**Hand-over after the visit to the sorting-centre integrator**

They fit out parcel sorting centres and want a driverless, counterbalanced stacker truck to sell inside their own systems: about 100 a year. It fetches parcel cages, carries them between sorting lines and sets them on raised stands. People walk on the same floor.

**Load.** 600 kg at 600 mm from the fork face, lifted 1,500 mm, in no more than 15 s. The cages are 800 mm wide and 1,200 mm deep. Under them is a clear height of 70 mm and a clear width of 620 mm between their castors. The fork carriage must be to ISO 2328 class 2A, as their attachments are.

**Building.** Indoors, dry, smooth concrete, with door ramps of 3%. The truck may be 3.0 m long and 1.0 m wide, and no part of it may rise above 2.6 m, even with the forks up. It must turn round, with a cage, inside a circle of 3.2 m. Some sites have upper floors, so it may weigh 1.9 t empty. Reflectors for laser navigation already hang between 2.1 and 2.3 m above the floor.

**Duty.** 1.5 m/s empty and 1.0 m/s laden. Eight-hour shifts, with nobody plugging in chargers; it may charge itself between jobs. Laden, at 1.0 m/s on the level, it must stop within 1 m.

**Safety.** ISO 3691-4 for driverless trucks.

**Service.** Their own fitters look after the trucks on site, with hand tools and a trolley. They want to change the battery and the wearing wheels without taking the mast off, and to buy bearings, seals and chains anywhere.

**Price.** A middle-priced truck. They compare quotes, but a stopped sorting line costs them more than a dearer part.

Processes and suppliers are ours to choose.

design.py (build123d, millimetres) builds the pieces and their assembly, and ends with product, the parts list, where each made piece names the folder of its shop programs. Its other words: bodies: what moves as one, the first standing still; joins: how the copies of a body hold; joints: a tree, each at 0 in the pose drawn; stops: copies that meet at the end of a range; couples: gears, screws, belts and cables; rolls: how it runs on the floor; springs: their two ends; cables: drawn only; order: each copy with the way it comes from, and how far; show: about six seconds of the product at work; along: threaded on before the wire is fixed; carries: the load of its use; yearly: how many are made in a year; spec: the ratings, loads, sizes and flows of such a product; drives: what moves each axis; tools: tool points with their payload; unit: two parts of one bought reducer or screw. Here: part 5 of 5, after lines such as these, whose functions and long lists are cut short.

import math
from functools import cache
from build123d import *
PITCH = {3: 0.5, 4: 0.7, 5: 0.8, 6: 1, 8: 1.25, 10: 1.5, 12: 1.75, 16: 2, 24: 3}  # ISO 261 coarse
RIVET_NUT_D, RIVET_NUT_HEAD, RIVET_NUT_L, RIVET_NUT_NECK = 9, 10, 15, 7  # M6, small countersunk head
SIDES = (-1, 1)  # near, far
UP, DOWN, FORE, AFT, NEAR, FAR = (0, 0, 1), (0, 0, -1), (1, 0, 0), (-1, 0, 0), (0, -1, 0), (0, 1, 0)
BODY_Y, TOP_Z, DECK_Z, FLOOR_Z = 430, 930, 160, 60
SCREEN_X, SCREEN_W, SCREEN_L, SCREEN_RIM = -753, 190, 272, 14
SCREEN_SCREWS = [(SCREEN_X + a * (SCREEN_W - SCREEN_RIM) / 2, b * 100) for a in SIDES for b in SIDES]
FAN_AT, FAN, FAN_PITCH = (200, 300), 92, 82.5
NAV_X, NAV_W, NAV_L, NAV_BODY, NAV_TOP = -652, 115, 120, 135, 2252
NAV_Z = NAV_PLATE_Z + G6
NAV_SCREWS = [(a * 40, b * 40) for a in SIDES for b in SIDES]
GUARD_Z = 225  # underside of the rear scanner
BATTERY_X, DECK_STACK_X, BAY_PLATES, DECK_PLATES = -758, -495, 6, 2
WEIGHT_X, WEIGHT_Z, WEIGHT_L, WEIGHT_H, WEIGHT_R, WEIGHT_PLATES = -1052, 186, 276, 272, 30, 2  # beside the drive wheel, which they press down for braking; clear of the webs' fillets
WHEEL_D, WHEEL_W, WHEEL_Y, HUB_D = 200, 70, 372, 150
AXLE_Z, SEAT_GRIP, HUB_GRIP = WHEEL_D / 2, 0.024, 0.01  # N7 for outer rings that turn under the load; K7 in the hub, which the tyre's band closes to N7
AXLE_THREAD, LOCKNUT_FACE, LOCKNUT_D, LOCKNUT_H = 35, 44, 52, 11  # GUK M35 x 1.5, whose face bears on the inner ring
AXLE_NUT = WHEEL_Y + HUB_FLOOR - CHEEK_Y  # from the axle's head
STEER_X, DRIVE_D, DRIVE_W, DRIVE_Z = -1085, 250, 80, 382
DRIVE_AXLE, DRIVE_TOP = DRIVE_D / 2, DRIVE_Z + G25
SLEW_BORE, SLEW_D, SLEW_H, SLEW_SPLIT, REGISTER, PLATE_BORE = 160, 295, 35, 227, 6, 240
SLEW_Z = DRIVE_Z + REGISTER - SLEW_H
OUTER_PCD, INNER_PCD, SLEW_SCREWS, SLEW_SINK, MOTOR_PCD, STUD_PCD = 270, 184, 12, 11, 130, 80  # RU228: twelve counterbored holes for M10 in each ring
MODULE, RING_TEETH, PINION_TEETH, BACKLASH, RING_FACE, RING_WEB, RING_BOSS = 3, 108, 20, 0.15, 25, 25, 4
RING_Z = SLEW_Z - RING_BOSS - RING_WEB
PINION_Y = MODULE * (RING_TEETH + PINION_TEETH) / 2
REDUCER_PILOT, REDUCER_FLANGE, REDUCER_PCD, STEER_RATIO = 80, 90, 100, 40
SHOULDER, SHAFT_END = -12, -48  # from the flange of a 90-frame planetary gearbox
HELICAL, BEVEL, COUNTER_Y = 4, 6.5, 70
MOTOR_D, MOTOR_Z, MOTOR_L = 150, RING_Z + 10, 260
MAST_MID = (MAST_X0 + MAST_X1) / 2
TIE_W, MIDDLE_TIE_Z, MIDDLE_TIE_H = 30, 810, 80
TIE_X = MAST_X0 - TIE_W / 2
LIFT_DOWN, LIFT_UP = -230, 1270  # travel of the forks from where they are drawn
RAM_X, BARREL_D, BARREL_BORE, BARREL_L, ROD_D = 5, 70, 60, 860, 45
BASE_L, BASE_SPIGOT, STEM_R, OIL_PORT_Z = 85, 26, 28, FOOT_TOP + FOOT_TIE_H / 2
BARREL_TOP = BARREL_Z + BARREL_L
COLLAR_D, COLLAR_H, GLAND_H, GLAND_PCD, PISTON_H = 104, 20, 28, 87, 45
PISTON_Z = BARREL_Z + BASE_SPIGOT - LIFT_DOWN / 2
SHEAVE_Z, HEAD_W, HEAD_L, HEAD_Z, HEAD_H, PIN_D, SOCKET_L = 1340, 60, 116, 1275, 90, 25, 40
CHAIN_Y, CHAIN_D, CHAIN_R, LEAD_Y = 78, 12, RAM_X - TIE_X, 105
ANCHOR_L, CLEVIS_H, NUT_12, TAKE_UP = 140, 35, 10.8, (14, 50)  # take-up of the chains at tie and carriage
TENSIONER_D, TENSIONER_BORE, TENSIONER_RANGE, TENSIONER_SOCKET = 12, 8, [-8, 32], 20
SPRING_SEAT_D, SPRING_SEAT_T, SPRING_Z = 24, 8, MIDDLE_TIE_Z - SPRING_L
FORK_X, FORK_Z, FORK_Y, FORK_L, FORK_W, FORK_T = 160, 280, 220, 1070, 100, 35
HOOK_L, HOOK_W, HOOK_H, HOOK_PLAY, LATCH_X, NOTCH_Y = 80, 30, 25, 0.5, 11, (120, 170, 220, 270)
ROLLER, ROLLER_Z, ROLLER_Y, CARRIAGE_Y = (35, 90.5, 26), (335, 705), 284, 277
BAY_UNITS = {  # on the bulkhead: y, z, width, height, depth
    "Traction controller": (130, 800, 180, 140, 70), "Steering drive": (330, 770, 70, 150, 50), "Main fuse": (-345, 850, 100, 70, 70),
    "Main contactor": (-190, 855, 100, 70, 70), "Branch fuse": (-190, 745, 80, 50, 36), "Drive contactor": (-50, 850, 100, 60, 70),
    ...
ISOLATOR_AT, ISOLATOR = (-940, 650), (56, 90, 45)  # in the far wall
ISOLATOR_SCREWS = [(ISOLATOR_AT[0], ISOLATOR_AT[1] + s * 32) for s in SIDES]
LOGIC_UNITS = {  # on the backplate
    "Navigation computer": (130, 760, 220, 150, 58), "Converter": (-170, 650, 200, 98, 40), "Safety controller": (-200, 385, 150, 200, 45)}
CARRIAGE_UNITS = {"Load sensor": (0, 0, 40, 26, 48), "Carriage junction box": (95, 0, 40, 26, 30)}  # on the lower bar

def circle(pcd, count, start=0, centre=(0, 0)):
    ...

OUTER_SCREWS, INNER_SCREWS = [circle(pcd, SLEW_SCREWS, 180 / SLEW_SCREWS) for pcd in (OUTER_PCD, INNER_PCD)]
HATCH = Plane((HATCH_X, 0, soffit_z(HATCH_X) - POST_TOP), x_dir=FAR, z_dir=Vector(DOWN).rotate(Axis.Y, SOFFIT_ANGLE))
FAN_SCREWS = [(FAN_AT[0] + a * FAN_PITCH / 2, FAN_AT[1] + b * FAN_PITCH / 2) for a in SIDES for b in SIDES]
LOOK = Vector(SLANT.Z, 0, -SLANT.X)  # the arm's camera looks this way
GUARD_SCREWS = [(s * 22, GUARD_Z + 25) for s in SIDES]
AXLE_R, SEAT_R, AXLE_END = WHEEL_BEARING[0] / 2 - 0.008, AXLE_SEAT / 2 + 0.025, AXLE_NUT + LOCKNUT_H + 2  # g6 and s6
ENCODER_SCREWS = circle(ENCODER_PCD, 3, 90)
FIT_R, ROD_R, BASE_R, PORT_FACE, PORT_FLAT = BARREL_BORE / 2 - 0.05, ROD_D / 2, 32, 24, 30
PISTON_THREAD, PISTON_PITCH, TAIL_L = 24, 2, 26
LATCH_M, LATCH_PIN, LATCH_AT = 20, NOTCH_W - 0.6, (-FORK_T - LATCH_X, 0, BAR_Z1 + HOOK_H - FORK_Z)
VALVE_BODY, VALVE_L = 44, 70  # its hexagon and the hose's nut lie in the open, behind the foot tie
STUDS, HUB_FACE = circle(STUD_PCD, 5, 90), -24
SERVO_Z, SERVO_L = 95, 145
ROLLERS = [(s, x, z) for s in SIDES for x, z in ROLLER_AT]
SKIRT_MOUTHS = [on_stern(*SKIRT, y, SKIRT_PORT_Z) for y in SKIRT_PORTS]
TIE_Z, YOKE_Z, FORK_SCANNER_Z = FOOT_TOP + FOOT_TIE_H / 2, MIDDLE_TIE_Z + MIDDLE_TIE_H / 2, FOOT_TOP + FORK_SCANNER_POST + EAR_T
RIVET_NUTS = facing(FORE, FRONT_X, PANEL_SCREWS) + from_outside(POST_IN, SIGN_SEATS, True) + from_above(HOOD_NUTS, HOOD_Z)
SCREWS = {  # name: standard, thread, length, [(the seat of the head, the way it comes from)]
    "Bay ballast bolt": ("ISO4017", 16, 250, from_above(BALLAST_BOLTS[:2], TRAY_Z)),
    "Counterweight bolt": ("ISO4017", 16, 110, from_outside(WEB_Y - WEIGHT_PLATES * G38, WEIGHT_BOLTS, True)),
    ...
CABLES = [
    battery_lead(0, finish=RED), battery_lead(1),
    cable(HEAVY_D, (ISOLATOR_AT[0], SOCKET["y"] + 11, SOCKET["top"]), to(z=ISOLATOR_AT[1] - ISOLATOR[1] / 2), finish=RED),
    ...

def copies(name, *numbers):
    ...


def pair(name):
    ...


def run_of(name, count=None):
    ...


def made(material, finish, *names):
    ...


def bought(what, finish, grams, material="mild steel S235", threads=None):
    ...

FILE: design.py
def inner_threads(m, points, z0, z1, pitch=None):
    return [{"male": False, "d": m, "pitch": pitch or PITCH[m], "from": [x, y, z0], "to": [x, y, z1]} for x, y in points]


def outer_threads(m, points, z0, z1, pitch=None):
    return [{**t, "male": True} for t in inner_threads(m, points, z0, z1, pitch)]


S235, S355, DC01, C45, CRMO, ALUMINIUM = "mild steel S235", "structural steel S355", "steel DC01", "steel C45", "alloy steel 42CrMo4", "aluminium 6061-T6"
SILVER, BLACK, ZINC, STEEL, DARK = "#b4b9ba paint", "#1d2023 paint", "zinc steel", "steel", "black plastic"
AXIS = [(0, 0)]
GEARBOX = "helical-bevel drive gearbox 26:1 for a 250 mm wheel, oil bath, tapered roller bearings, lip seal"
TRACTION = "AC traction motor 24 V 1.5 kW, 7.2 N m at 2000 rpm, 3000 rpm at most, with 8 N m spring brake, its release screws, and 1000 pulse encoder with two more safe channels, PL d"
SERVO = "steering servo motor 24 V 400 W 3000 rpm with encoder and planetary gearbox 40:1"
SLEWING, ANGLE = "sealed crossed roller slewing bearing RU228, 160 x 295 x 35", "absolute multi-turn encoder 58 mm, two channels, CANopen Safety PL d, 24 V"
# 600 kg takes 5.2 MPa standing, and with friction and line losses 6.2 to 6.4 at the pump; a test load of 110% takes 6.9. The sensor refuses more than 5.7 standing.
PACK = "hydraulic power unit with motor 24 V 2.2 kW, pump 15 L/min, 3.6 L of oil, relief valve sealed at 7.5 MPa, pressure sensor, check valve and proportional lowering valve with manual override"
FORK = "forged fork arm 100 x 35 x 1070, ISO 2328 class 2A, proof-loaded to ISO 2330, with hooks, recessed photoelectric tip sensor 24 V and covered groove for its lead"
NAVIGATOR, GUARD = "laser navigation scanner 360 degrees 24 V, with its motor and encoder", "laser obstacle scanner 270 degrees 24 V, switchable fields, two stop outputs"
SCREEN, SIGN, COLLECTOR = "touch screen 10 inch 24 V, four M4 brass inserts", "double-sided LED sign 24 V 20 W, 735 x 340", "charging collector unit, 2-pole connector 100 A"
WHEEL_UNIT, PULLEY_UNIT, ROLLER_UNIT = "ball bearing 6207-2RS C3, 35 x 72 x 17", "ball bearing 6305-2RS C3, 25 x 62 x 17", "mast roller bearing 35 x 90.5 x 26"
CONNECTOR = "battery connector 2-pole 350 A, panel socket and plug with handle"
BUFFER = "stop buffer unit 12.5 x 30 x 26, polyurethane bonded to a steel bush"
DRIVE_WHEEL_UNIT, LOAD_TYRE = "polyurethane drive wheel 250 x 80, 93 Shore A, 5 holes", "press-on polyurethane wheel tyre 200 x 70 x 150, bonded to its steel band"

PIECES = {
    **made(S235, SILVER, "Floor plate", "Side rail", "Bulkhead", "Deck ledge", "Cheek beam", "Fender", "Near post", "Far post", "Sill", "Partition", "Drive web", "Side wall", "Far wall", "Skirt",
           "Bumper shelf", "Cover strip", "Top frame", "Deck plate", "Sensor bracket", "Battery door", "Battery guide"),
    **made(S355, SILVER, "Cross plate", "Mast cheek", "Drive plate"),
    **made(DC01, SILVER, "Gantry soffit", "Gantry hood", "Soffit hatch", "Front panel", "Lid", "Console", "Sensor arm"),
    **made(S235, "#dcdccf paint", "Scanner stand"),
    **made(DC01, BLACK, "Battery tray", "Battery stop", "Wire bracket", "Switch flag"),
    **made(S235, "#4a4f52 paint", "Ballast plate", "Counterweight"),
    **made(S235, ZINC, "Backplate", "Foot shim"),
    **made("ABS", "#394046 plastic", "Rear cover"),
    **made("FR4", "green", "IO board"),
    **made(ALUMINIUM, "black anodised aluminium", "Scanner plate", "Encoder cup"),
    **made(S355, BLACK, "Near upright", "Far upright", "Mast foot", "Foot tie", "Middle tie", "Top tie", "Tie gusset", "Trunnion", "Trunnion cap", "Cylinder base", "Cylinder barrel", "Cylinder collar",
           "Upper bar", "Lower bar", "Carriage cheek", "Chain lug", "Roller stub"),
    **made(S235, BLACK, "Backrest", "Backrest bar", "Cylinder yoke", "Chain keeper"),
    "Wheel axle": {**made(CRMO, ZINC, "Wheel axle")["Wheel axle"], "threads": outer_threads(AXLE_THREAD, AXIS, AXLE_NUT, AXLE_END, 1.5)},
    **made("hardened shaft steel", STEEL, "Crosshead pin"),
    **made(CRMO, "blackened steel", "Ring gear"),
    **made(C45, "blackened steel", "Centring ring", "Crosshead", "Wheel spacer", "Bearing spacer", "Pulley spacer"),
    **made(C45, ZINC, "Chain pulley"),
    **made(S355, ZINC, "Stop dog", "Dog foot"),
    **made(C45, "#77701c paint", "Wheel hub"),
    **made("case-hardening steel 16MnCr5", STEEL, "Steering pinion"),
    **made("acetal (POM)", "white plastic", "Battery slide"),
    **made("brass C360", "brass", "Encoder pinion", "Tensioner seat", "Tensioner tube"),
    **made("stainless steel 304", STEEL, "Tensioner spring"),
    **made("cast iron", "blackened steel", "Cylinder gland"),
    **made("phosphor bronze", "bronze", "Thrust pad"),
    "Piston": {**made("phosphor bronze", "bronze", "Piston")["Piston"], "threads": inner_threads(PISTON_THREAD, AXIS, PISTON_H - TAIL_L - 3, PISTON_H, PISTON_PITCH)},
    "Piston rod": {**made("hardened shaft steel", "chrome", "Piston rod")["Piston rod"], "threads": outer_threads(PISTON_THREAD, AXIS, -TAIL_L, -4, PISTON_PITCH)},

    **{name: {"bought": f"{standard} M{m}x{length} with nylon locking patch"} for name, (standard, m, length, _) in SCREWS.items()},
    "Motor bolt": bought("motor tie bolt M8 x 280, socket head, with nylon locking patch", "blackened steel", 118, threads=outer_threads(8, AXIS, -280, -250)),
    "Levelling stud": {"bought": "ROD M6x35 with thread lock"}, "Levelling nut": {"bought": "ISO4032 M6"}, "Anchor nut": {"bought": "ISO4032 M12"}, "Anchor lock nut": {"bought": "ISO4032 M12"},
    "Foot washer": {"bought": "ISO7089 M16"},
    "Gland O-ring": {"bought": "ORING 57x3", "material": "rubber NBR"},
    "Wheel nut": bought("flange nut DIN 6923 M12", ZINC, 25, threads=inner_threads(12, AXIS, 0, 12)),
    "Axle locknut": bought("self-locking shaft nut GUK M35 x 1.5", ZINC, 80, threads=inner_threads(AXLE_THREAD, AXIS, 0, LOCKNUT_H, 1.5)),
    "Button nut": bought("fixing nut M22 x 1.5", DARK, 2, "PA6", inner_threads(22, AXIS, 0, 6, 1.5)),
    "Gauge nut": bought("knurled fixing ring M52 x 1.5", DARK, 8, "PA6", inner_threads(52, AXIS, 0, 8, 1.5)),
    "Rivet nut": bought("rivet nut M6 x 15, small countersunk head", ZINC, 4, threads=inner_threads(6, AXIS, -RIVET_NUT_NECK, -RIVET_NUT_L)),
    "Stop spacer": bought("spacer 13 x 24 x 4", ZINC, 10), "Ballast washer": bought("washer DIN 7349 17 x 40 x 6", ZINC, 48), "Cover bush": bought("flanged spacer 6.2 x 8 x 9, flange 16 x 1", ZINC, 3),
    "Pinion washer": bought("shaft end washer 8.4 x 32 x 3", ZINC, 17), "Pad shim": bought("laminated shim washer 8.4 x 44 x 2", STEEL, 23),
    "Keeper spacer": bought("spacer 8.4 x 16 x 35", ZINC, 40), "Scanner spacer": bought("spacer 4.3 x 10 x 28", ZINC, 14),
    "Backplate spacer": bought("spacer 6.4 x 14 x 8", ZINC, 8), "Board spacer": bought("spacer 3.2 x 6 x 8", "brass", 1.4, "brass C360"),
    "Cover pad": bought("self-adhesive rubber washer 8 x 18 x 4", "black rubber", 1, "rubber EPDM"), "Cover washer": bought("rubber washer 8 x 16 x 2", "black rubber", 0.4, "rubber EPDM"),
    "Bulkhead grommet": bought("grommet for a 44 mm hole in 12.7 mm", "black rubber", 10, "rubber EPDM"),
    "Partition grommet": bought("grommet for a 44 mm hole in 6.4 mm", "black rubber", 6, "rubber EPDM"),
    "Hood grommet": bought("grommet for a 25 mm hole in 3 mm", "black rubber", 3, "rubber EPDM"), "Soffit grommet": bought("grommet for a 40 mm hole in 3 mm", "black rubber", 4, "rubber EPDM"),
    "Post grommet": bought("grommet for a 25 mm hole in 4 mm", "black rubber", 3, "rubber EPDM"),
    "Skirt grommet": bought("grommet for a 25 mm hole in 6.4 mm", "black rubber", 4, "rubber EPDM"),
    "Drive plate grommet": bought("grommet for a 40 mm hole in 25.4 mm", "black rubber", 13, "rubber EPDM"),
    "Power grommet": bought("grommet for a 60 mm hole in 12.7 mm", "black rubber", 14, "rubber EPDM"), "Slot grommet": bought("oval grommet for a 90 x 36 slot in 16 mm", "black rubber", 16, "rubber EPDM"),
    "Cable gland": {"bought": "GLAND M12"}, "Cable clip": bought("rubber-lined P-clip for 4 mm", ZINC, 4), "Cable cleat": bought("stand-off cleat for a 15 mm cable", DARK, 45, "PA6-GF30 V0"),
    "Battery vent": bought("snap-in vent grille 110 x 26", DARK, 30, "PA6"),
    "Pulley circlip": {**bought("circlip DIN 472 62 x 2", "blackened steel", 12, "spring steel"), "flexible": True},
    "Pin circlip": {**bought("circlip DIN 471 25 x 1.2", "blackened steel", 2, "spring steel"), "flexible": True},
    "Tensioner circlip": {**bought("circlip DIN 471 12 x 1", "blackened steel", 0.5, "spring steel"), "flexible": True},
    "Wheel bearing inner": bought(WHEEL_UNIT, STEEL, 110), "Wheel bearing outer": bought(WHEEL_UNIT, STEEL, 180),
    "Pulley bearing inner": bought(PULLEY_UNIT, STEEL, 85), "Pulley bearing outer": bought(PULLEY_UNIT, STEEL, 145),
    "Mast roller inner": bought(ROLLER_UNIT, STEEL, 270), "Mast roller outer": bought(ROLLER_UNIT, STEEL, 760),
    "Load wheel tyre": bought(LOAD_TYRE, "#4a4038 plastic", 950, "TPU"), "Tyre band": bought(LOAD_TYRE, "#77701c paint", 1340),
    "Rod seal": bought("polyurethane U-seal 45 x 55 x 8", "blue rubber", 7, "TPU"), "Rod wiper": bought("lip wiper 45 x 53 x 4.6 / 8", "black rubber", 3, "rubber NBR"),
    "Piston seal": bought("polyurethane piston U-seal 60 x 50 x 8", "blue rubber", 8, "TPU"),
    "Breather": bought("sintered breather M5", "brass", 3, "brass C360", outer_threads(5, AXIS, -3.5, 0)),
    "Hose burst valve": bought("hose burst valve in a long adaptor M18 x 1.5 with ISO 9974-2 face seal, 250 bar", ZINC, 220, threads=outer_threads(18, AXIS, -12, 0, 1.5)),
    "Chain anchor": bought("leaf chain anchor M12 for chain BL434", ZINC, 220, threads=outer_threads(12, AXIS, -ANCHOR_L, 0)),
    "Fork": bought(FORK, "#33383a paint", 38700, CRMO, inner_threads(LATCH_M, [LATCH_AT[:2]], LATCH_AT[2], LATCH_AT[2] - HOOK_H, 1.5)),
    "Fork tip sensor": bought(FORK, DARK, 6, "stainless steel 304"), "Fork lead cover": bought(FORK, "#33383a paint", 175),
    "Fork latch pin": bought("fork latch for an ISO 2328 class 2 notch, sprung pin in an M20 x 1.5 body", ZINC, 110, threads=outer_threads(LATCH_M, AXIS, -18, 0, 1.5)),
    "Steering stop buffer": bought(BUFFER, "#7a4a28 plastic", 9, "TPU"), "Steering stop bush": bought(BUFFER, ZINC, 52),

    "Slewing bearing outer": bought(SLEWING, STEEL, 6300), "Slewing bearing inner": bought(SLEWING, STEEL, 5100),
    "Drive gearbox": bought(GEARBOX, "#2a2d30 paint", 21000, "cast iron", inner_threads(10, INNER_SCREWS, RING_Z, RING_Z - 22) + inner_threads(8, circle(MOTOR_PCD, 4, 45), MOTOR_Z, MOTOR_Z - 24)),
    "Drive gearbox input": bought(GEARBOX, STEEL, 250), "Drive gearbox countershaft": bought(GEARBOX, STEEL, 1800),
    "Drive gearbox output": bought(GEARBOX, STEEL, 3800, threads=outer_threads(12, STUDS, HUB_FACE + 10, HUB_FACE + 32)),
    "Drive wheel": bought(DRIVE_WHEEL_UNIT, "#2a2d30 paint", 7000, "cast iron"), "Drive wheel tyre": bought(DRIVE_WHEEL_UNIT, "#7a4a28 plastic", 1700, "TPU"),
    "Traction motor stator": bought(TRACTION, "aluminium", 13500, ALUMINIUM), "Traction motor rotor": bought(TRACTION, STEEL, 6200),
    "Traction brake": bought(TRACTION, "blackened steel", 2600), "Traction brake disc": bought(TRACTION, STEEL, 200), "Traction encoder": bought(TRACTION, DARK, 200, "PA6-GF30"),
    "Steering reducer": bought(SERVO, "aluminium", 1900, ALUMINIUM), "Steering reducer output": bought(SERVO, STEEL, 1200, threads=inner_threads(8, AXIS, SHAFT_END, SHAFT_END + 19)),
    "Steering motor stator": bought(SERVO, "black paint", 1200, ALUMINIUM), "Steering motor rotor": bought(SERVO, STEEL, 600),
    "Steering encoder": bought(ANGLE, "aluminium", 350, ALUMINIUM, inner_threads(4, ENCODER_SCREWS, 0, 8)), "Steering encoder shaft": bought(ANGLE, STEEL, 55),
    "Steering limit switch": bought("flat inductive limit switch, range 4 mm, 24 V", "yellow plastic", 20, "PBT-GF30"),
    "Power pack manifold": bought(PACK, "aluminium", 5500, ALUMINIUM), "Oil tank": bought(PACK, "white plastic", 3700, "HDPE"),
    "Pump motor": bought(PACK, "black paint", 9500), "Lowering valve": bought(PACK, DARK, 400, "PBT-GF30"), "Pressure sensor": bought(PACK, STEEL, 70, "stainless steel 304"),
    "Battery": bought("lead-acid gel traction battery 24 V 200 Ah in a steel case", "#2b2e33 paint", 200000),
    "Battery socket": bought(CONNECTOR, "red plastic", 450, "PC V0"), "Battery plug": bought(CONNECTOR, "red plastic", 350, "PC V0"),
    "Battery isolator": bought("lockable battery isolator switch 400 A", "red plastic", 450, "PBT-GF30 V0", inner_threads(6, [(0, z - ISOLATOR_AT[1]) for _, z in ISOLATOR_SCREWS], 0, -10)),
    "Main fuse": bought("fuse holder with 355 A main, 80 A charge and 20 A logic fuses", DARK, 450, "PBT-GF30 V0"),
    "Branch fuse": bought("fuse holder with 200 A drive and 160 A pump fuses", DARK, 250, "PBT-GF30 V0"), "Steering fuse": bought("fuse holder with 40 A slow fuse", DARK, 50, "PBT-GF30 V0"),
    "Main contactor": bought("DC contactor 24 V 400 A with mirror contact", DARK, 1200, "PBT-GF30 V0"),
    "Drive contactor": bought("DC contactor 24 V 250 A with mirror contact", DARK, 750, "PBT-GF30 V0"), "Pump contactor": bought("DC contactor 24 V 250 A with mirror contact", DARK, 750, "PBT-GF30 V0"),
    "Charge contactor": bought("DC contactor 24 V 100 A, 2-pole", DARK, 650, "PBT-GF30 V0"),
    "Traction controller": bought("AC motor controller 24 V 180 A with brake output, CANopen", "#30343a paint", 1900, ALUMINIUM),
    "Steering drive": bought("servo drive 24 V 25 A, 60 A peak, CANopen", "#30343a paint", 600, ALUMINIUM),
    "Junction box": bought("signal junction box, 22 keyed M12 sockets and two M23 for the trunks", "grey plastic", 850, "PC V0"), "Beeper": bought("beeper 24 V 2 W", DARK, 60, "ABS V0"),
    "Navigation computer": bought("fanless navigation computer and PLC 24 V 30 W, CAN and Ethernet", "aluminium", 1800, ALUMINIUM),
    "Radio": bought("Wi-Fi client 24 V 5 W", "#30343a paint", 350, ALUMINIUM), "Converter": bought("isolated DC/DC converter 24 V to 24 V 300 W, with remote on/off and under-voltage cut-off", "aluminium", 900, ALUMINIUM),
    "Dock converter": bought("isolated DC/DC converter 18 to 36 V to 24 V 30 W, with input fuse", "aluminium", 180, ALUMINIUM),
    "DIN rail": bought("DIN rail 35 x 7.5, 420 long", ZINC, 140), "Terminal strip": bought("clip-on terminal strip, 48 ways, with fuse terminals", "grey plastic", 600, "PA6 V0"),
    "Safety controller": bought("flat vehicle safety controller 24 V, PL d, eight two-channel inputs, two-channel speed input, twelve safe outputs, CANopen Safety", "yellow paint", 1200, ALUMINIUM),
    "Fan": bought("filter fan 92 x 25, 24 V 3 W", DARK, 110, "PBT-GF30 V0", inner_threads(4, [(y - FAN_AT[0], z - FAN_AT[1]) for y, z in FAN_SCREWS], 0, 25)),
    "Touch screen": bought(SCREEN, "#4a5056 plastic", 900, "PC-ABS V0", inner_threads(4, [(x - SCREEN_X, y) for x, y in SCREEN_SCREWS], 0, 6.5)),
    "Touch screen glass": bought(SCREEN, "#e4ebee plastic", 160, "PC"),
    "Emergency stop button": bought("emergency stop button 22 mm, two break contacts", "red plastic", 70, "PA6 V0", outer_threads(22, AXIS, -16, 0, 1.5)),
    "Stop button collar": bought("backing washer 22.3 x 60 x 2 for a stop button", "#d9b92b plastic", 6, "PA6 V0"),
    "Push button": bought("push button 22 mm 24 V", DARK, 40, "PA6 V0", outer_threads(22, AXIS, -16, 0, 1.5)),
    "Key switch": bought("key switch 22 mm 24 V, key free in both positions", DARK, 70, "PA6 V0", outer_threads(22, AXIS, -16, 0, 1.5)),
    "Lit button": bought("illuminated push button 22 mm 24 V", "#d6dadc plastic", 45, "PA6 V0", outer_threads(22, AXIS, -16, 0, 1.5)),
    "Battery gauge": bought("battery gauge 52 mm 24 V", "#4a5056 plastic", 90, "ABS V0", outer_threads(52, AXIS, -16, 0, 1.5)),
    "Number panel": bought(SIGN, "#55595c paint", 4200, ALUMINIUM), "Number panel face": bought(SIGN, "#d62f4b plastic", 750, "acrylic"),
    "Navigation scanner": bought(NAVIGATOR, "#1583bd paint", 1800, ALUMINIUM, inner_threads(5, NAV_SCREWS, 0, 10)),
    "Navigation scanner top": bought(NAVIGATOR, DARK, 350, "PC"), "Navigation scanner head": bought(NAVIGATOR, DARK, 250, "PC"),
    "Obstacle scanner": bought("compact laser obstacle scanner 24 V, switchable fields, two stop outputs", DARK, 140, "PC"),
    "Obstacle camera": bought("3D time-of-flight obstacle camera 24 V, 90 x 70 degrees", DARK, 160, "PC"),
    "Rear scanner": bought(GUARD, "#56628c paint", 200, ALUMINIUM, [{"male": False, "d": 4, "pitch": 0.7, "from": [30, y, z - GUARD_Z], "to": [22, y, z - GUARD_Z]} for y, z in GUARD_SCREWS]),
    "Rear scanner window": bought(GUARD, DARK, 50, "PC"),
    "Contact edge": bought("safety contact edge 15 x 30 on an aluminium rail, bent to order", "#2c302f plastic", 900, "PVC"),
    "Charging collector": bought(COLLECTOR, "#33373d plastic", 1100, "phenolic laminate"), "Collector strip": bought(COLLECTOR, "copper", 150, "copper"),
    "Height encoder": bought("draw-wire encoder 2 m, two channels, CANopen Safety PL d, 24 V", "aluminium", 350, ALUMINIUM),
    "Lift end switch": bought("inductive end switch 40 x 40, 20 mm range, 24 V", "yellow plastic", 130, "PBT-GF30"),
    "Load sensor": bought("laser distance sensor 24 V", DARK, 70, "PBT-GF30"), "Carriage junction box": bought("sensor junction box, four keyed sockets", DARK, 50, "PBT-GF30"),
}

WHEELS = {"near wheel": 1, "far wheel": 2}
PULLEYS = {"near pulley": 1, "far pulley": 2}
BODIES = {
    "chassis": ["Floor plate-1"],
    "drive head": ["Drive gearbox-1", "Ring gear-1", "Centring ring-1", "Slewing bearing inner-1", "Traction motor stator-1", "Traction brake-1", "Traction encoder-1", "Dog foot-1", "Stop dog-1",
                   *run_of("Gearbox screw"), *run_of("Dog screw"), *run_of("Motor bolt")],
    "drive wheel": ["Drive gearbox output-1", "Drive wheel-1", "Drive wheel tyre-1", *run_of("Wheel nut", 5)],
    "countershaft": ["Drive gearbox countershaft-1"],
    "traction rotor": ["Drive gearbox input-1", "Traction motor rotor-1", "Traction brake disc-1"],
    "pinion": ["Steering reducer output-1", "Steering pinion-1", "Pinion washer-1", "Pinion screw-1"],
    "steering rotor": ["Steering motor rotor-1"],
    "encoder shaft": ["Steering encoder shaft-1", "Encoder pinion-1", "Encoder set screw-1"],
    **{name: [f"Wheel hub-{k}", f"Load wheel tyre-{k}", f"Tyre band-{k}", *copies("Wheel bearing outer", 2 * k - 1, 2 * k)] for name, k in WHEELS.items()},
    "ram": ["Piston rod-1", "Piston-1", "Piston seal-1", "Crosshead-1", "Crosshead pin-1", *pair("Crosshead set screw"), *pair("Pulley spacer"), *pair("Pulley bearing inner"), *pair("Pin circlip"),
            "Chain keeper-1", *pair("Keeper spacer"), *pair("Keeper screw")],
    **{name: [f"Chain pulley-{k}", f"Pulley bearing outer-{k}", f"Pulley circlip-{k}"] for name, k in PULLEYS.items()},
    "carriage": ["Upper bar-1", "Lower bar-1", "Chain lug-1", "Wire bracket-1", "Switch flag-1", "Load sensor-1", "Carriage junction box-1", "Backrest-1", "Cable gland-3",
                 *copies("Chain anchor", 3, 4), *copies("Anchor nut", 5, 6, 7, 8), *copies("Anchor lock nut", 3, 4),
                 *[c for name in ("Carriage cheek", "Fork", "Fork tip sensor", "Fork lead cover", "Fork latch pin", "Backrest bar") for c in pair(name)],
                 *[c for name in ("Roller stub", "Mast roller inner", "Pad shim", "Thrust pad") for c in run_of(name, 4)],
                 *[c for name in ("Pad screw", "Backrest screw", "Wire bracket screw", "Flag screw", "Load sensor screw") for c in run_of(name)]],
    **{f"roller {k}": [f"Mast roller outer-{k}"] for k in (1, 2, 3, 4)},
    "scanner head": ["Navigation scanner head-1"],
    "tensioner": ["Tensioner tube-1", "Tensioner seat-1", "Tensioner circlip-1", "Cable gland-1"],
}


def joined(how, first, *others):
    return [[a, b, how] for a in ([first] if isinstance(first, str) else first) for b in others]


def paired(how, first, second, count=2):
    return [[f"{first}-{k}", f"{second}-{k}", how] for k in range(1, count + 1)]


WALLS = ["Side wall-1", "Far wall-1"]
JOINS = [  # welds are MAG fillets, stitched on sheet
    *joined("weld", pair("Side rail"), "Floor plate-1", "Bulkhead-1", "Cross plate-1", "Partition-1"), *joined("weld", "Floor plate-1", "Bulkhead-1", "Cross plate-1"),
    *paired("weld", "Deck ledge", "Side rail"), *joined("weld", pair("Mast cheek"), "Cross plate-1", "Floor plate-1", "Cheek beam-1"), *paired("weld", "Fender", "Mast cheek"),
    *joined("weld", "Near post-1", "Side rail-1", "Sill-1", "Partition-1", "Gantry soffit-1"), *joined("weld", "Far post-1", "Side rail-2", "Sill-1", "Partition-1", "Gantry soffit-1"),
    *joined("weld", pair("Drive web"), "Bulkhead-1"),
    *joined("weld", WALLS, "Bulkhead-1", "Partition-1", "Top frame-1"), *[[strip, wall, "weld"] for strip, wall in zip(pair("Cover strip"), WALLS)],
    *joined("weld", "Bumper shelf-1", "Skirt-1"), *joined("weld", "Gantry hood-1", "Gantry soffit-1"),
    *joined("weld", ["Near upright-1", "Far upright-1"], "Mast foot-1", "Foot tie-1", "Middle tie-1"), *joined("weld", "Foot tie-1", "Mast foot-1"), *joined("weld", "Top tie-1", *pair("Tie gusset")),
    *joined("weld", "Near upright-1", "Tie gusset-1", "Trunnion-1"), *joined("weld", "Far upright-1", "Tie gusset-2", "Trunnion-2"),
    *joined("weld", "Cylinder barrel-1", "Cylinder base-1", "Cylinder collar-1"),
    *joined("weld", pair("Carriage cheek"), "Upper bar-1", "Lower bar-1"), *joined("weld", "Chain lug-1", "Lower bar-1"),
    *joined("weld", "Carriage cheek-1", *copies("Roller stub", 1, 2)), *joined("weld", "Carriage cheek-2", *copies("Roller stub", 3, 4)),
    *joined("weld", pair("Backrest bar"), "Backrest-1"),
    *paired("press", "Wheel axle", "Mast cheek"), *paired("press", "Tyre band", "Wheel hub"), *paired("press", "Pulley bearing outer", "Chain pulley"),
    *joined("press", "Wheel hub-1", *copies("Wheel bearing outer", 1, 2)), *joined("press", "Wheel hub-2", *copies("Wheel bearing outer", 3, 4)),
    *joined("glue", "Piston-1", "Piston rod-1"),
    *joined("glue", "Tensioner tube-1", "Tensioner seat-1"),
    *joined("crimp", "Near post-1", *copies("Rivet nut", 1, 2, 3, 7, 8)), *joined("crimp", "Far post-1", *copies("Rivet nut", 4, 5, 6, 9, 10)), *joined("crimp", "Gantry hood-1", *copies("Rivet nut", *range(11, 16))),
    *paired("snap", "Pulley circlip", "Chain pulley"), *joined("snap", pair("Pin circlip"), "Crosshead pin-1"), *joined("snap", "Tensioner circlip-1", "Tensioner tube-1"),
    *joined("snap", "Rod seal-1", "Cylinder gland-1"), *joined("snap", "Piston seal-1", "Piston-1"),
    ["Battery vent-1", "Side wall-1", "snap"], ["Battery vent-2", "Battery door-1", "snap"], ["Battery plug-1", "Battery socket-1", "snap"],
    ["DIN rail-1", "Terminal strip-1", "clamp"], *joined("rests", "Battery-1", *pair("Battery slide")),
]

RAM_RANGE = [LIFT_DOWN / 2, LIFT_UP / 2]
RAM_RATED, RAM_PEAK = 18500, 21000  # at the pump motor's 2.2 kW, and at the relief valve


def hinge(name, on, moves, at, axis, **more):
    return {"name": name, "type": "hinge", "on": on, "moves": moves, "at": list(at), "axis": list(axis), **more}


JOINTS = [
    hinge("steering", "chassis", "drive head", (STEER_X, 0, SLEW_Z + SLEW_H / 2), UP, range=[-90, 90]),
    hinge("traction", "drive head", "drive wheel", (STEER_X, 0, DRIVE_AXLE), FAR),
    hinge("countershaft", "drive head", "countershaft", (STEER_X, COUNTER_Y, 240), UP),
    hinge("traction rotor", "drive head", "traction rotor", (STEER_X, 0, MOTOR_Z), UP),
    hinge("pinion", "chassis", "pinion", (STEER_X, PINION_Y, DRIVE_Z), UP),
    hinge("steering rotor", "chassis", "steering rotor", (STEER_X, PINION_Y, DRIVE_TOP + SERVO_Z), UP),
    hinge("encoder shaft", "chassis", "encoder shaft", (STEER_X, -PINION_Y, DRIVE_Z), UP),
    *[hinge(name, "chassis", name, (0, SIDES[k - 1] * (WHEEL_Y + WHEEL_W / 2), AXLE_Z), FAR) for name, k in WHEELS.items()],
    {"name": "ram", "type": "slide", "on": "chassis", "moves": "ram", "at": [RAM_X, 0, BARREL_TOP], "axis": list(UP), "range": RAM_RANGE},
    {"name": "lift", "type": "slide", "on": "chassis", "moves": "carriage", "at": [MAST_MID, 0, sum(ROLLER_Z) / 2], "axis": list(UP), "range": [LIFT_DOWN, LIFT_UP]},
    *[hinge(name, "ram", name, (RAM_X, SIDES[k - 1] * CHAIN_Y, SHEAVE_Z), FAR) for name, k in PULLEYS.items()],
    *[hinge(f"roller {k}", "carriage", f"roller {k}", (x, s * (ROLLER_Y + ROLLER[2] / 2), z), FAR) for k, (s, x, z) in enumerate(ROLLERS, 1)],
    hinge("scanner", "chassis", "scanner head", (NAV_X, 0, NAV_Z + NAV_BODY + 20), UP),
    {"name": "tensioner", "type": "slide", "on": "chassis", "moves": "tensioner", "at": [TIE_X, LEAD_Y, YOKE_Z], "axis": list(UP), "range": TENSIONER_RANGE, "holds_by": "load"},  # the cable's pull
]


def put(names, way, travel=100):
    return {"put": [names] if isinstance(names, str) else names, "from": list(way), "travel": travel}


def led(names, *path):
    return {"put": [names] if isinstance(names, str) else names, "path": [list(move) for move in path]}


def both(name, travel=100, inward=False):
    """The near and the far copy, each from its own side."""
    return [put(f"{name}-{k}", (0, -s if inward else s, 0), travel) for k, s in enumerate(SIDES, 1)]


def screwed(*names, travel=0, then=None):
    """A step for each way that these screws come from; then: a further move to the open."""
    steps = []
    for name in names:
        _, _, length, seats = SCREWS[name]
        for way in dict.fromkeys(way for _, way in seats):
            alike, out = [f"{name}-{k}" for k, (_, own) in enumerate(seats, 1) if own == way], travel or length + 5
            steps.append(led(alike, Vector(way) * out, then) if then else put(alike, way, out))
    return steps


def first(*names):
    return {"put": list(names)}


def group(name, *steps):
    return {"group": name, "steps": list(steps)}


def wheel_steps(k, s):
    out, back = (0, s, 0), (0, -s, 0)
    inboard, outboard = [[f"Wheel bearing outer-{n}", f"Wheel bearing inner-{n}"] for n in (2 * k - 1, 2 * k)]
    return [put(f"Wheel axle-{k}", back, 115), put(f"Wheel spacer-{k}", out, 85),
            group(f"wheel {k}", first(f"Wheel hub-{k}"), put([f"Tyre band-{k}", f"Load wheel tyre-{k}"], back, 80), put(inboard, back, 30), put(f"Bearing spacer-{k}", out, 55), put(outboard, out, 35)),
            put(f"@wheel {k}", out, 90), put(f"Axle locknut-{k}", out, 30)]


def pulley_steps(k, s):
    out = (0, s, 0)
    return [put(f"Pulley spacer-{k}", out, 50), group(f"pulley {k}", first(f"Chain pulley-{k}"), put([f"Pulley bearing outer-{k}", f"Pulley bearing inner-{k}"], out, 50), put(f"Pulley circlip-{k}", out, 35)),
            put(f"@pulley {k}", out, 50), put(f"Pin circlip-{k}", out, 35)]


def fork_steps(k, s):
    return [put([f"Fork-{k}", f"Fork tip sensor-{k}", f"Fork lead cover-{k}"], (0, s, 0), 190), put(f"Fork latch pin-{k}", UP, 45)]


ORDER = [  # cables, hose and chains are laid as their units go in, and have no steps of their own
    # the chassis is welded in a jig, tapped and painted
    first("Floor plate-1"), put(pair("Side rail"), UP), put("Bulkhead-1", AFT), put("Cross plate-1", UP, 120), put(pair("Deck ledge"), UP), put(pair("Mast cheek"), FORE), put("Cheek beam-1", AFT),
    *both("Fender"), put(["Near post-1", "Far post-1"], UP), put("Sill-1", FORE), put("Partition-1", AFT), put(pair("Drive web"), AFT),
    put("Side wall-1", NEAR), put("Far wall-1", FAR), *both("Cover strip", 30, True), put("Top frame-1", UP, 30), put("Gantry soffit-1", UP), put("Gantry hood-1", UP, 130),
    *[put([f"Rivet nut-{k}" for k, (_, own) in enumerate(RIVET_NUTS, 1) if own == way], way, 20) for way in (FORE, FAR, NEAR, UP)],
    *wheel_steps(1, -1), *wheel_steps(2, 1),
    # a jib brings the bay's ballast in under the gantry and lowers it through the top frame; it is bolted down at once
    *[led(f"Ballast plate-{k}", (0, 0, TOP_Z + 40 - FLOOR_Z), (-400, 0, 0)) for k in range(1, BAY_PLATES + 1)],
    group("tray", first("Battery tray-1"), put(pair("Battery slide"), UP, 70), *screwed("Slide screw", travel=80)), put("@tray", FAR, 760), *screwed("Bay ballast bolt", travel=920),
    led("Battery guide-1", (40, 0, 0), (0, 0, 160)), led("Battery guide-2", (-40, 0, 0), (0, 0, 160)), *screwed("Guide screw"),
    # the drive bay's counterweights and electrics go in through the open stern
    *[put(f"Counterweight-{k}", AFT, 340) for k in range(1, 2 * WEIGHT_PLATES + 1)], *screwed("Counterweight bolt"),
    led("Battery isolator-1", (0, -30, 0), (-300, 0, 0)), *screwed("Isolator screw"),
    put([*[f"{name}-1" for name in BAY_UNITS], *pair("Cable cleat")], AFT, 450), *screwed("Bay unit screw", travel=450), put(["Bulkhead grommet-1", "Power grommet-1"], AFT, 450),
    put(run_of("Slot grommet", 3), FORE, 25), *both("Post grommet", 20, True),
    # the drive module is built on a bench, and slides in on the webs
    group("drive module", first("Drive plate-1"), put(["Slewing bearing outer-1", "Slewing bearing inner-1"], DOWN, 40), *screwed("Slewing ring screw"), put(pair("Drive plate grommet"), UP, 30),
          group("gearbox", first("Drive gearbox-1", "Drive gearbox input-1", "Drive gearbox countershaft-1", "Drive gearbox output-1"), put("Ring gear-1", UP, 30), put("Centring ring-1", UP, 45),
                put(["Drive wheel-1", "Drive wheel tyre-1"], NEAR), put(run_of("Wheel nut", 5), NEAR, 30)),
          put("@gearbox", DOWN, 60), *screwed("Gearbox screw", travel=130), put("Dog foot-1", UP, 30), put("Stop dog-1", UP, 20), *screwed("Dog screw"),
          put(["Traction motor stator-1", "Traction motor rotor-1", "Traction brake-1", "Traction brake disc-1", "Traction encoder-1"], UP, 130), *screwed("Motor bolt"),
          group("steering motor", first("Steering reducer-1", "Steering reducer output-1", "Steering motor stator-1", "Steering motor rotor-1"), put("Steering pinion-1", DOWN, 40), put("Pinion washer-1", DOWN, 10), *screwed("Pinion screw")),
          put("@steering motor", UP, 80), *screwed("Reducer screw"),
          group("steering encoder", first("Encoder cup-1"), put(["Steering encoder-1", "Steering encoder shaft-1"], UP, 60), *screwed("Encoder screw"), put("Encoder pinion-1", DOWN, 30), *screwed("Encoder set screw")),
          put("@steering encoder", UP, 60), *screwed("Cup screw"),
          put(pair("Steering limit switch"), UP, 20), *screwed("Limit switch screw"), *[put([f"Steering stop bush-{k}", f"Steering stop buffer-{k}"], UP, 20) for k in (1, 2)], *screwed("Buffer screw"),
          put(["Power pack manifold-1", "Oil tank-1", "Pump motor-1", "Lowering valve-1", "Pressure sensor-1"], NEAR, 130), *screwed("Power pack screw", travel=80)),
    put("@drive module", AFT, 400), *screwed("Module screw"),
    group("stern", first("Skirt-1"), put("Bumper shelf-1", AFT, 120), *[put(f"Skirt grommet-{k}", out, 20) for k, (_, out) in enumerate(SKIRT_MOUTHS, 1)]), put("@stern", AFT, 300), *screwed("Skirt screw"),
    # the rest of the ballast before the mast
    led("Ballast plate-7", (110, 0, 0), (0, 0, 150)), led("Ballast plate-8", (110, 0, 0), (0, 0, 150)), put(pair("Ballast washer"), UP, 10), *screwed("Deck ballast bolt"),
    # the mast is built on a bench
    group("cylinder", first("Cylinder barrel-1"), put("Cylinder collar-1", UP, 40), put("Cylinder base-1", DOWN, 40),
          group("piston rod", first("Piston-1"), put("Piston seal-1", DOWN, 30), put("Piston rod-1", UP, 40)), put("@piston rod", UP, 760),
          group("gland", first("Cylinder gland-1"), put("Rod seal-1", UP, 40), put("Rod wiper-1", UP, 20), put("Gland O-ring-1", DOWN, 60)), put("@gland", UP, 350), *screwed("Gland screw"), put("Breather-1", NEAR, 10)),
    group("carriage", first("Upper bar-1", "Lower bar-1"), put([*pair("Carriage cheek"), "Chain lug-1"], AFT),
          put(copies("Roller stub", 1, 2), NEAR, 30), put(copies("Roller stub", 3, 4), FAR, 30),
          *[step for k, (s, *_) in enumerate(ROLLERS, 1) for step in (put([f"Mast roller inner-{k}", f"Mast roller outer-{k}"], (0, s, 0), 40), put(f"Pad shim-{k}", (0, s, 0), 20), put(f"Thrust pad-{k}", (0, s, 0), 20))],
          *screwed("Pad screw"), put("Switch flag-1", AFT, 20), *screwed("Flag screw"),
          put("Wire bracket-1", AFT, 20), *screwed("Wire bracket screw"), put([f"{name}-1" for name in CARRIAGE_UNITS], UP, 20), *screwed("Load sensor screw"), put("Cable gland-3", UP, 15),
          put(copies("Anchor nut", 5, 6), UP, 20), put(copies("Chain anchor", 3, 4), UP, 150), put(copies("Anchor nut", 7, 8), DOWN, 100), put(copies("Anchor lock nut", 3, 4), DOWN, 100)),
    group("crosshead", first("Crosshead-1"), put("Crosshead pin-1", FAR, 160), screwed("Crosshead set screw")[0], *pulley_steps(1, -1), *pulley_steps(2, 1)),
    group("mast", first("Near upright-1", "Far upright-1"), put(["Mast foot-1", "Middle tie-1"], AFT, 140), put("Foot tie-1", AFT), put(pair("Tie gusset"), AFT), put("Top tie-1", AFT), *both("Trunnion", 20),
          put("Height encoder-1", FORE), *screwed("Height encoder screw"), put(pair("Lift end switch"), FORE, 20), *screwed("End switch screw"), put(pair("Scanner spacer"), UP, 10), put("Obstacle scanner-1", UP, 50), *screwed("Fork scanner screw"),
          put("Cable gland-2", UP, 15), put(run_of("Cable clip", 3), AFT, 10), *screwed("Clip screw"),
          put(copies("Anchor nut", 1, 2), UP, 20), put(copies("Chain anchor", 1, 2), UP, 150), put(copies("Anchor nut", 3, 4), DOWN, 50), put(copies("Anchor lock nut", 1, 2), DOWN, 40),
          group("tensioner", first("Tensioner seat-1"), put("Tensioner tube-1", UP, 30), put("Cable gland-1", DOWN, 15), put("Tensioner spring-1", UP, 170)), put("@tensioner", DOWN, 110), put("Tensioner circlip-1", UP, 15),
          led("@cylinder", (0, 0, 110), (150, 0, 0)), put("Cylinder yoke-1", FORE, 130), *screwed("Yoke screw"), put("Hose burst valve-1", AFT, 70),
          put("@carriage", UP, 1800), *both("Stop spacer", 10, True), *screwed("Stop screw"), put("@crosshead", UP, 50), screwed("Crosshead set screw")[1],
          put(pair("Keeper spacer"), UP, 10), put("Chain keeper-1", UP, 10), *screwed("Keeper screw")),
    put("Foot shim-1", FORE, 200), led("@mast", (0, 0, 30), (300, 0, 0)), put(pair("Trunnion cap"), UP, 40), *screwed("Cap screw"),
    led(run_of("Foot washer", 4), (0, 0, 100), (-200, 0, 0)), *screwed("Foot screw", travel=130, then=(-200, 0, 0)),
    *fork_steps(1, -1), *fork_steps(2, 1), group("backrest", first("Backrest-1"), put(pair("Backrest bar"), FORE, 40)), put("@backrest", UP, 450), *screwed("Backrest screw"),
    # the cabinet's electrics, and the battery through its door
    put(run_of("Partition grommet", 3), FORE, 120),
    group("backplate", first("Backplate-1"), put([*[f"{name}-1" for name in LOGIC_UNITS], "DIN rail-1", *run_of("Board spacer", 4)], FORE, 20), *screwed("Logic unit screw", "DIN rail screw"),
          put("Terminal strip-1", FAR, 420), put("IO board-1", FORE, 20), *screwed("Board screw")),
    put(run_of("Backplate spacer", 4), FORE, 200), put("@backplate", FORE, 200), *screwed("Backplate screw", travel=200), put("Battery-1", FAR, 760),
    put("Battery stop-1", FAR, 130), *screwed("Battery stop screw", then=(0, 120, 0)), led("Battery plug-1", (55, 0, 0), (0, 120, 0)),
    # sensors
    put("Contact edge-1", AFT, 450), *screwed("Edge screw", "Edge end screw"), put(["Charging collector-1", *pair("Collector strip")], UP, 20), *screwed("Collector screw"),
    group("rear scanner", first("Scanner stand-1"), put(["Rear scanner-1", "Rear scanner window-1"], AFT), *screwed("Rear scanner screw")), put("@rear scanner", UP, 20), *screwed("Stand screw"),
    put(["Number panel-1", *pair("Number panel face")], AFT, 250), *screwed("Sign screw"), put(pair("Hood grommet"), UP, 15), put(pair("Soffit grommet"), UP, 15),
    group("arm", first("Sensor bracket-1"), put("Obstacle camera-1", tuple(LOOK), 20), *screwed("Arm scanner screw"), put("Sensor arm-1", UP, 20), *screwed("Bracket screw")),
    led("@arm", (-30, 0, 0), (0, 0, 120)), *screwed("Arm screw"), put(run_of("Levelling stud", 3), UP, 20), put(copies("Levelling nut", 1, 2, 3), UP, 30),
    group("navigation scanner", first("Navigation scanner-1", "Navigation scanner top-1", "Navigation scanner head-1"), put("Scanner plate-1", DOWN, 20), *screwed("Navigation scanner screw")),
    put("@navigation scanner", UP, 30), put(copies("Levelling nut", 4, 5, 6), UP, 20),
    # covers
    put("Deck plate-1", UP, 10), *screwed("Deck screw"), put("Battery door-1", FAR, 20), *screwed("Door screw"), *both("Battery vent", 20),
    put("Soffit hatch-1", tuple(HATCH.z_dir), 20), *screwed("Hatch screw"),
    group("front panel", first("Front panel-1"), put("Fan-1", AFT, 20), *screwed("Fan screw")), put("@front panel", FORE, 40), *screwed("Panel screw"),
    group("lid", first("Lid-1"), put(["Touch screen-1", "Touch screen glass-1"], UP, 60), *screwed("Screen screw")), put("@lid", UP, 60), *screwed("Lid screw"),
    group("console", first("Console-1"), put("Stop button collar-1", UP, 10), put(["Emergency stop button-1", "Battery gauge-1", *pair("Lit button"), *pair("Push button"), "Key switch-1"], UP, 60), put([*run_of("Button nut", 6), "Gauge nut-1"], DOWN, 60)),
    put("@console", UP, 60), *screwed("Console screw"),
    put(copies("Cover pad", 1, 2), NEAR, 10), put(copies("Cover pad", 3, 4), FAR, 10), led("Rear cover-1", (-10, 0, 0), (0, 0, 90), (-300, 0, 0)),
    put(copies("Cover washer", 1, 2), NEAR, 10), put(copies("Cover washer", 3, 4), FAR, 10),
    put(copies("Cover bush", 1, 2), NEAR, 15), put(copies("Cover bush", 3, 4), FAR, 15), *screwed("Cover screw"),
]

product = {
    "name": "Counterbalanced forklift stacker AGV",
    "yearly": 100,
    "pieces": PIECES,
    "bodies": BODIES,
    "joins": JOINS,
    "joints": JOINTS,
    "stops": [{"joint": "ram", "at": RAM_RANGE[0], "between": ["Piston-1", "Cylinder base-1"]}, {"joint": "ram", "at": RAM_RANGE[1], "between": ["Piston-1", "Cylinder gland-1"]},
              *[{"joint": "tensioner", "at": at, "between": [copy, "Middle tie-1"]} for at, copy in zip(TENSIONER_RANGE, ("Tensioner circlip-1", "Tensioner seat-1"))]],
    "springs": [{"copy": "Tensioner spring-1", "from": ["tensioner", [TIE_X, LEAD_Y, SPRING_Z]], "to": ["chassis", [TIE_X, LEAD_Y, MIDDLE_TIE_Z]]}],
    "couples": [
        {"follows": "pinion", "drive": "steering", "ratio": -RING_TEETH / PINION_TEETH, "between": ["Steering pinion-1", "Ring gear-1"]},
        {"follows": "encoder shaft", "drive": "steering", "ratio": -RING_TEETH / PINION_TEETH, "between": ["Encoder pinion-1", "Ring gear-1"]},
        {"follows": "steering rotor", "drive": "pinion", "ratio": STEER_RATIO, "between": ["Steering motor rotor-1", "Steering reducer output-1"], "unit": True},
        {"follows": "countershaft", "drive": "traction", "ratio": BEVEL, "between": ["Drive gearbox countershaft-1", "Drive gearbox output-1"], "unit": True},
        {"follows": "traction rotor", "drive": "countershaft", "ratio": -HELICAL, "between": ["Drive gearbox input-1", "Drive gearbox countershaft-1"], "unit": True},
        {"follows": "lift", "drive": "ram", "ratio": 2, "cable": True},
        *[{"follows": f"roller {k}", "drive": "lift", "between": [f"Mast roller outer-{k}", "Near upright-1" if s < 0 else "Far upright-1"], "friction": True} for k, (s, *_) in enumerate(ROLLERS, 1)],
    ],
    "drives": [
        {"joint": "traction", "by": ["Traction motor stator-1", "Traction motor rotor-1"], "rated": 170, "peak": 340, "speed": 688, "brake": True},
        {"joint": "steering", "by": ["Steering motor stator-1", "Steering motor rotor-1"], "rated": 230, "peak": 560, "speed": 60},
        {"joint": "ram", "by": ["Cylinder barrel-1", "Piston-1"], "rated": RAM_RATED, "peak": RAM_PEAK, "speed": 90, "brake": True},
        {"joint": "scanner", "by": ["Navigation scanner top-1", "Navigation scanner head-1"], "rated": 0.03, "peak": 0.08, "speed": 2880},
    ],
    "rolls": {"along": list(FORE), "wheels": [["traction", "Drive wheel tyre-1"], ["near wheel", "Load wheel tyre-1"], ["far wheel", "Load wheel tyre-2"]], "driven_by": "traction"},
    "tools": [{"on": "Fork-1", "at": [FORK_X + 600, -FORK_Y, FORK_Z], "payload_kg": 300}, {"on": "Fork-2", "at": [FORK_X + 600, FORK_Y, FORK_Z], "payload_kg": 300}],
    "cables": CABLES,
    "order": ORDER,
    "show": [{"move": {"ram": -100, "scanner": 360}, "seconds": 0.8}, {"move": {"traction": 300, "scanner": 1080}, "seconds": 1.3}, {"move": {"ram": 600, "scanner": 1800}, "seconds": 2},
             {"move": {"traction": 0, "scanner": 2520}, "seconds": 1.2}, {"move": {"steering": 80, "ram": 0, "scanner": 3240}, "seconds": 1.4}],
    "spec": {"grams": 1600000, "size": [2645, 890, NAV_TOP], "volts": 24, "watts": 480, "run_hours": 8,
             "flows": [{"of": "hydraulic oil", "bar": 80, "in": [RAM_X - PORT_FACE - VALVE_L + 4, 0, OIL_PORT_Z], "out": [RAM_X, 0, PISTON_Z - 20], "bore": 8}],
             "work": [{"drive": "ram", "by": "fluid", "out": "lift", "travel": LIFT_UP - LIFT_DOWN, "newtons": 5900, "rated": RAM_RATED}]},
    "carries": [{"on": pair("Fork"), "newtons": 5900}],
}
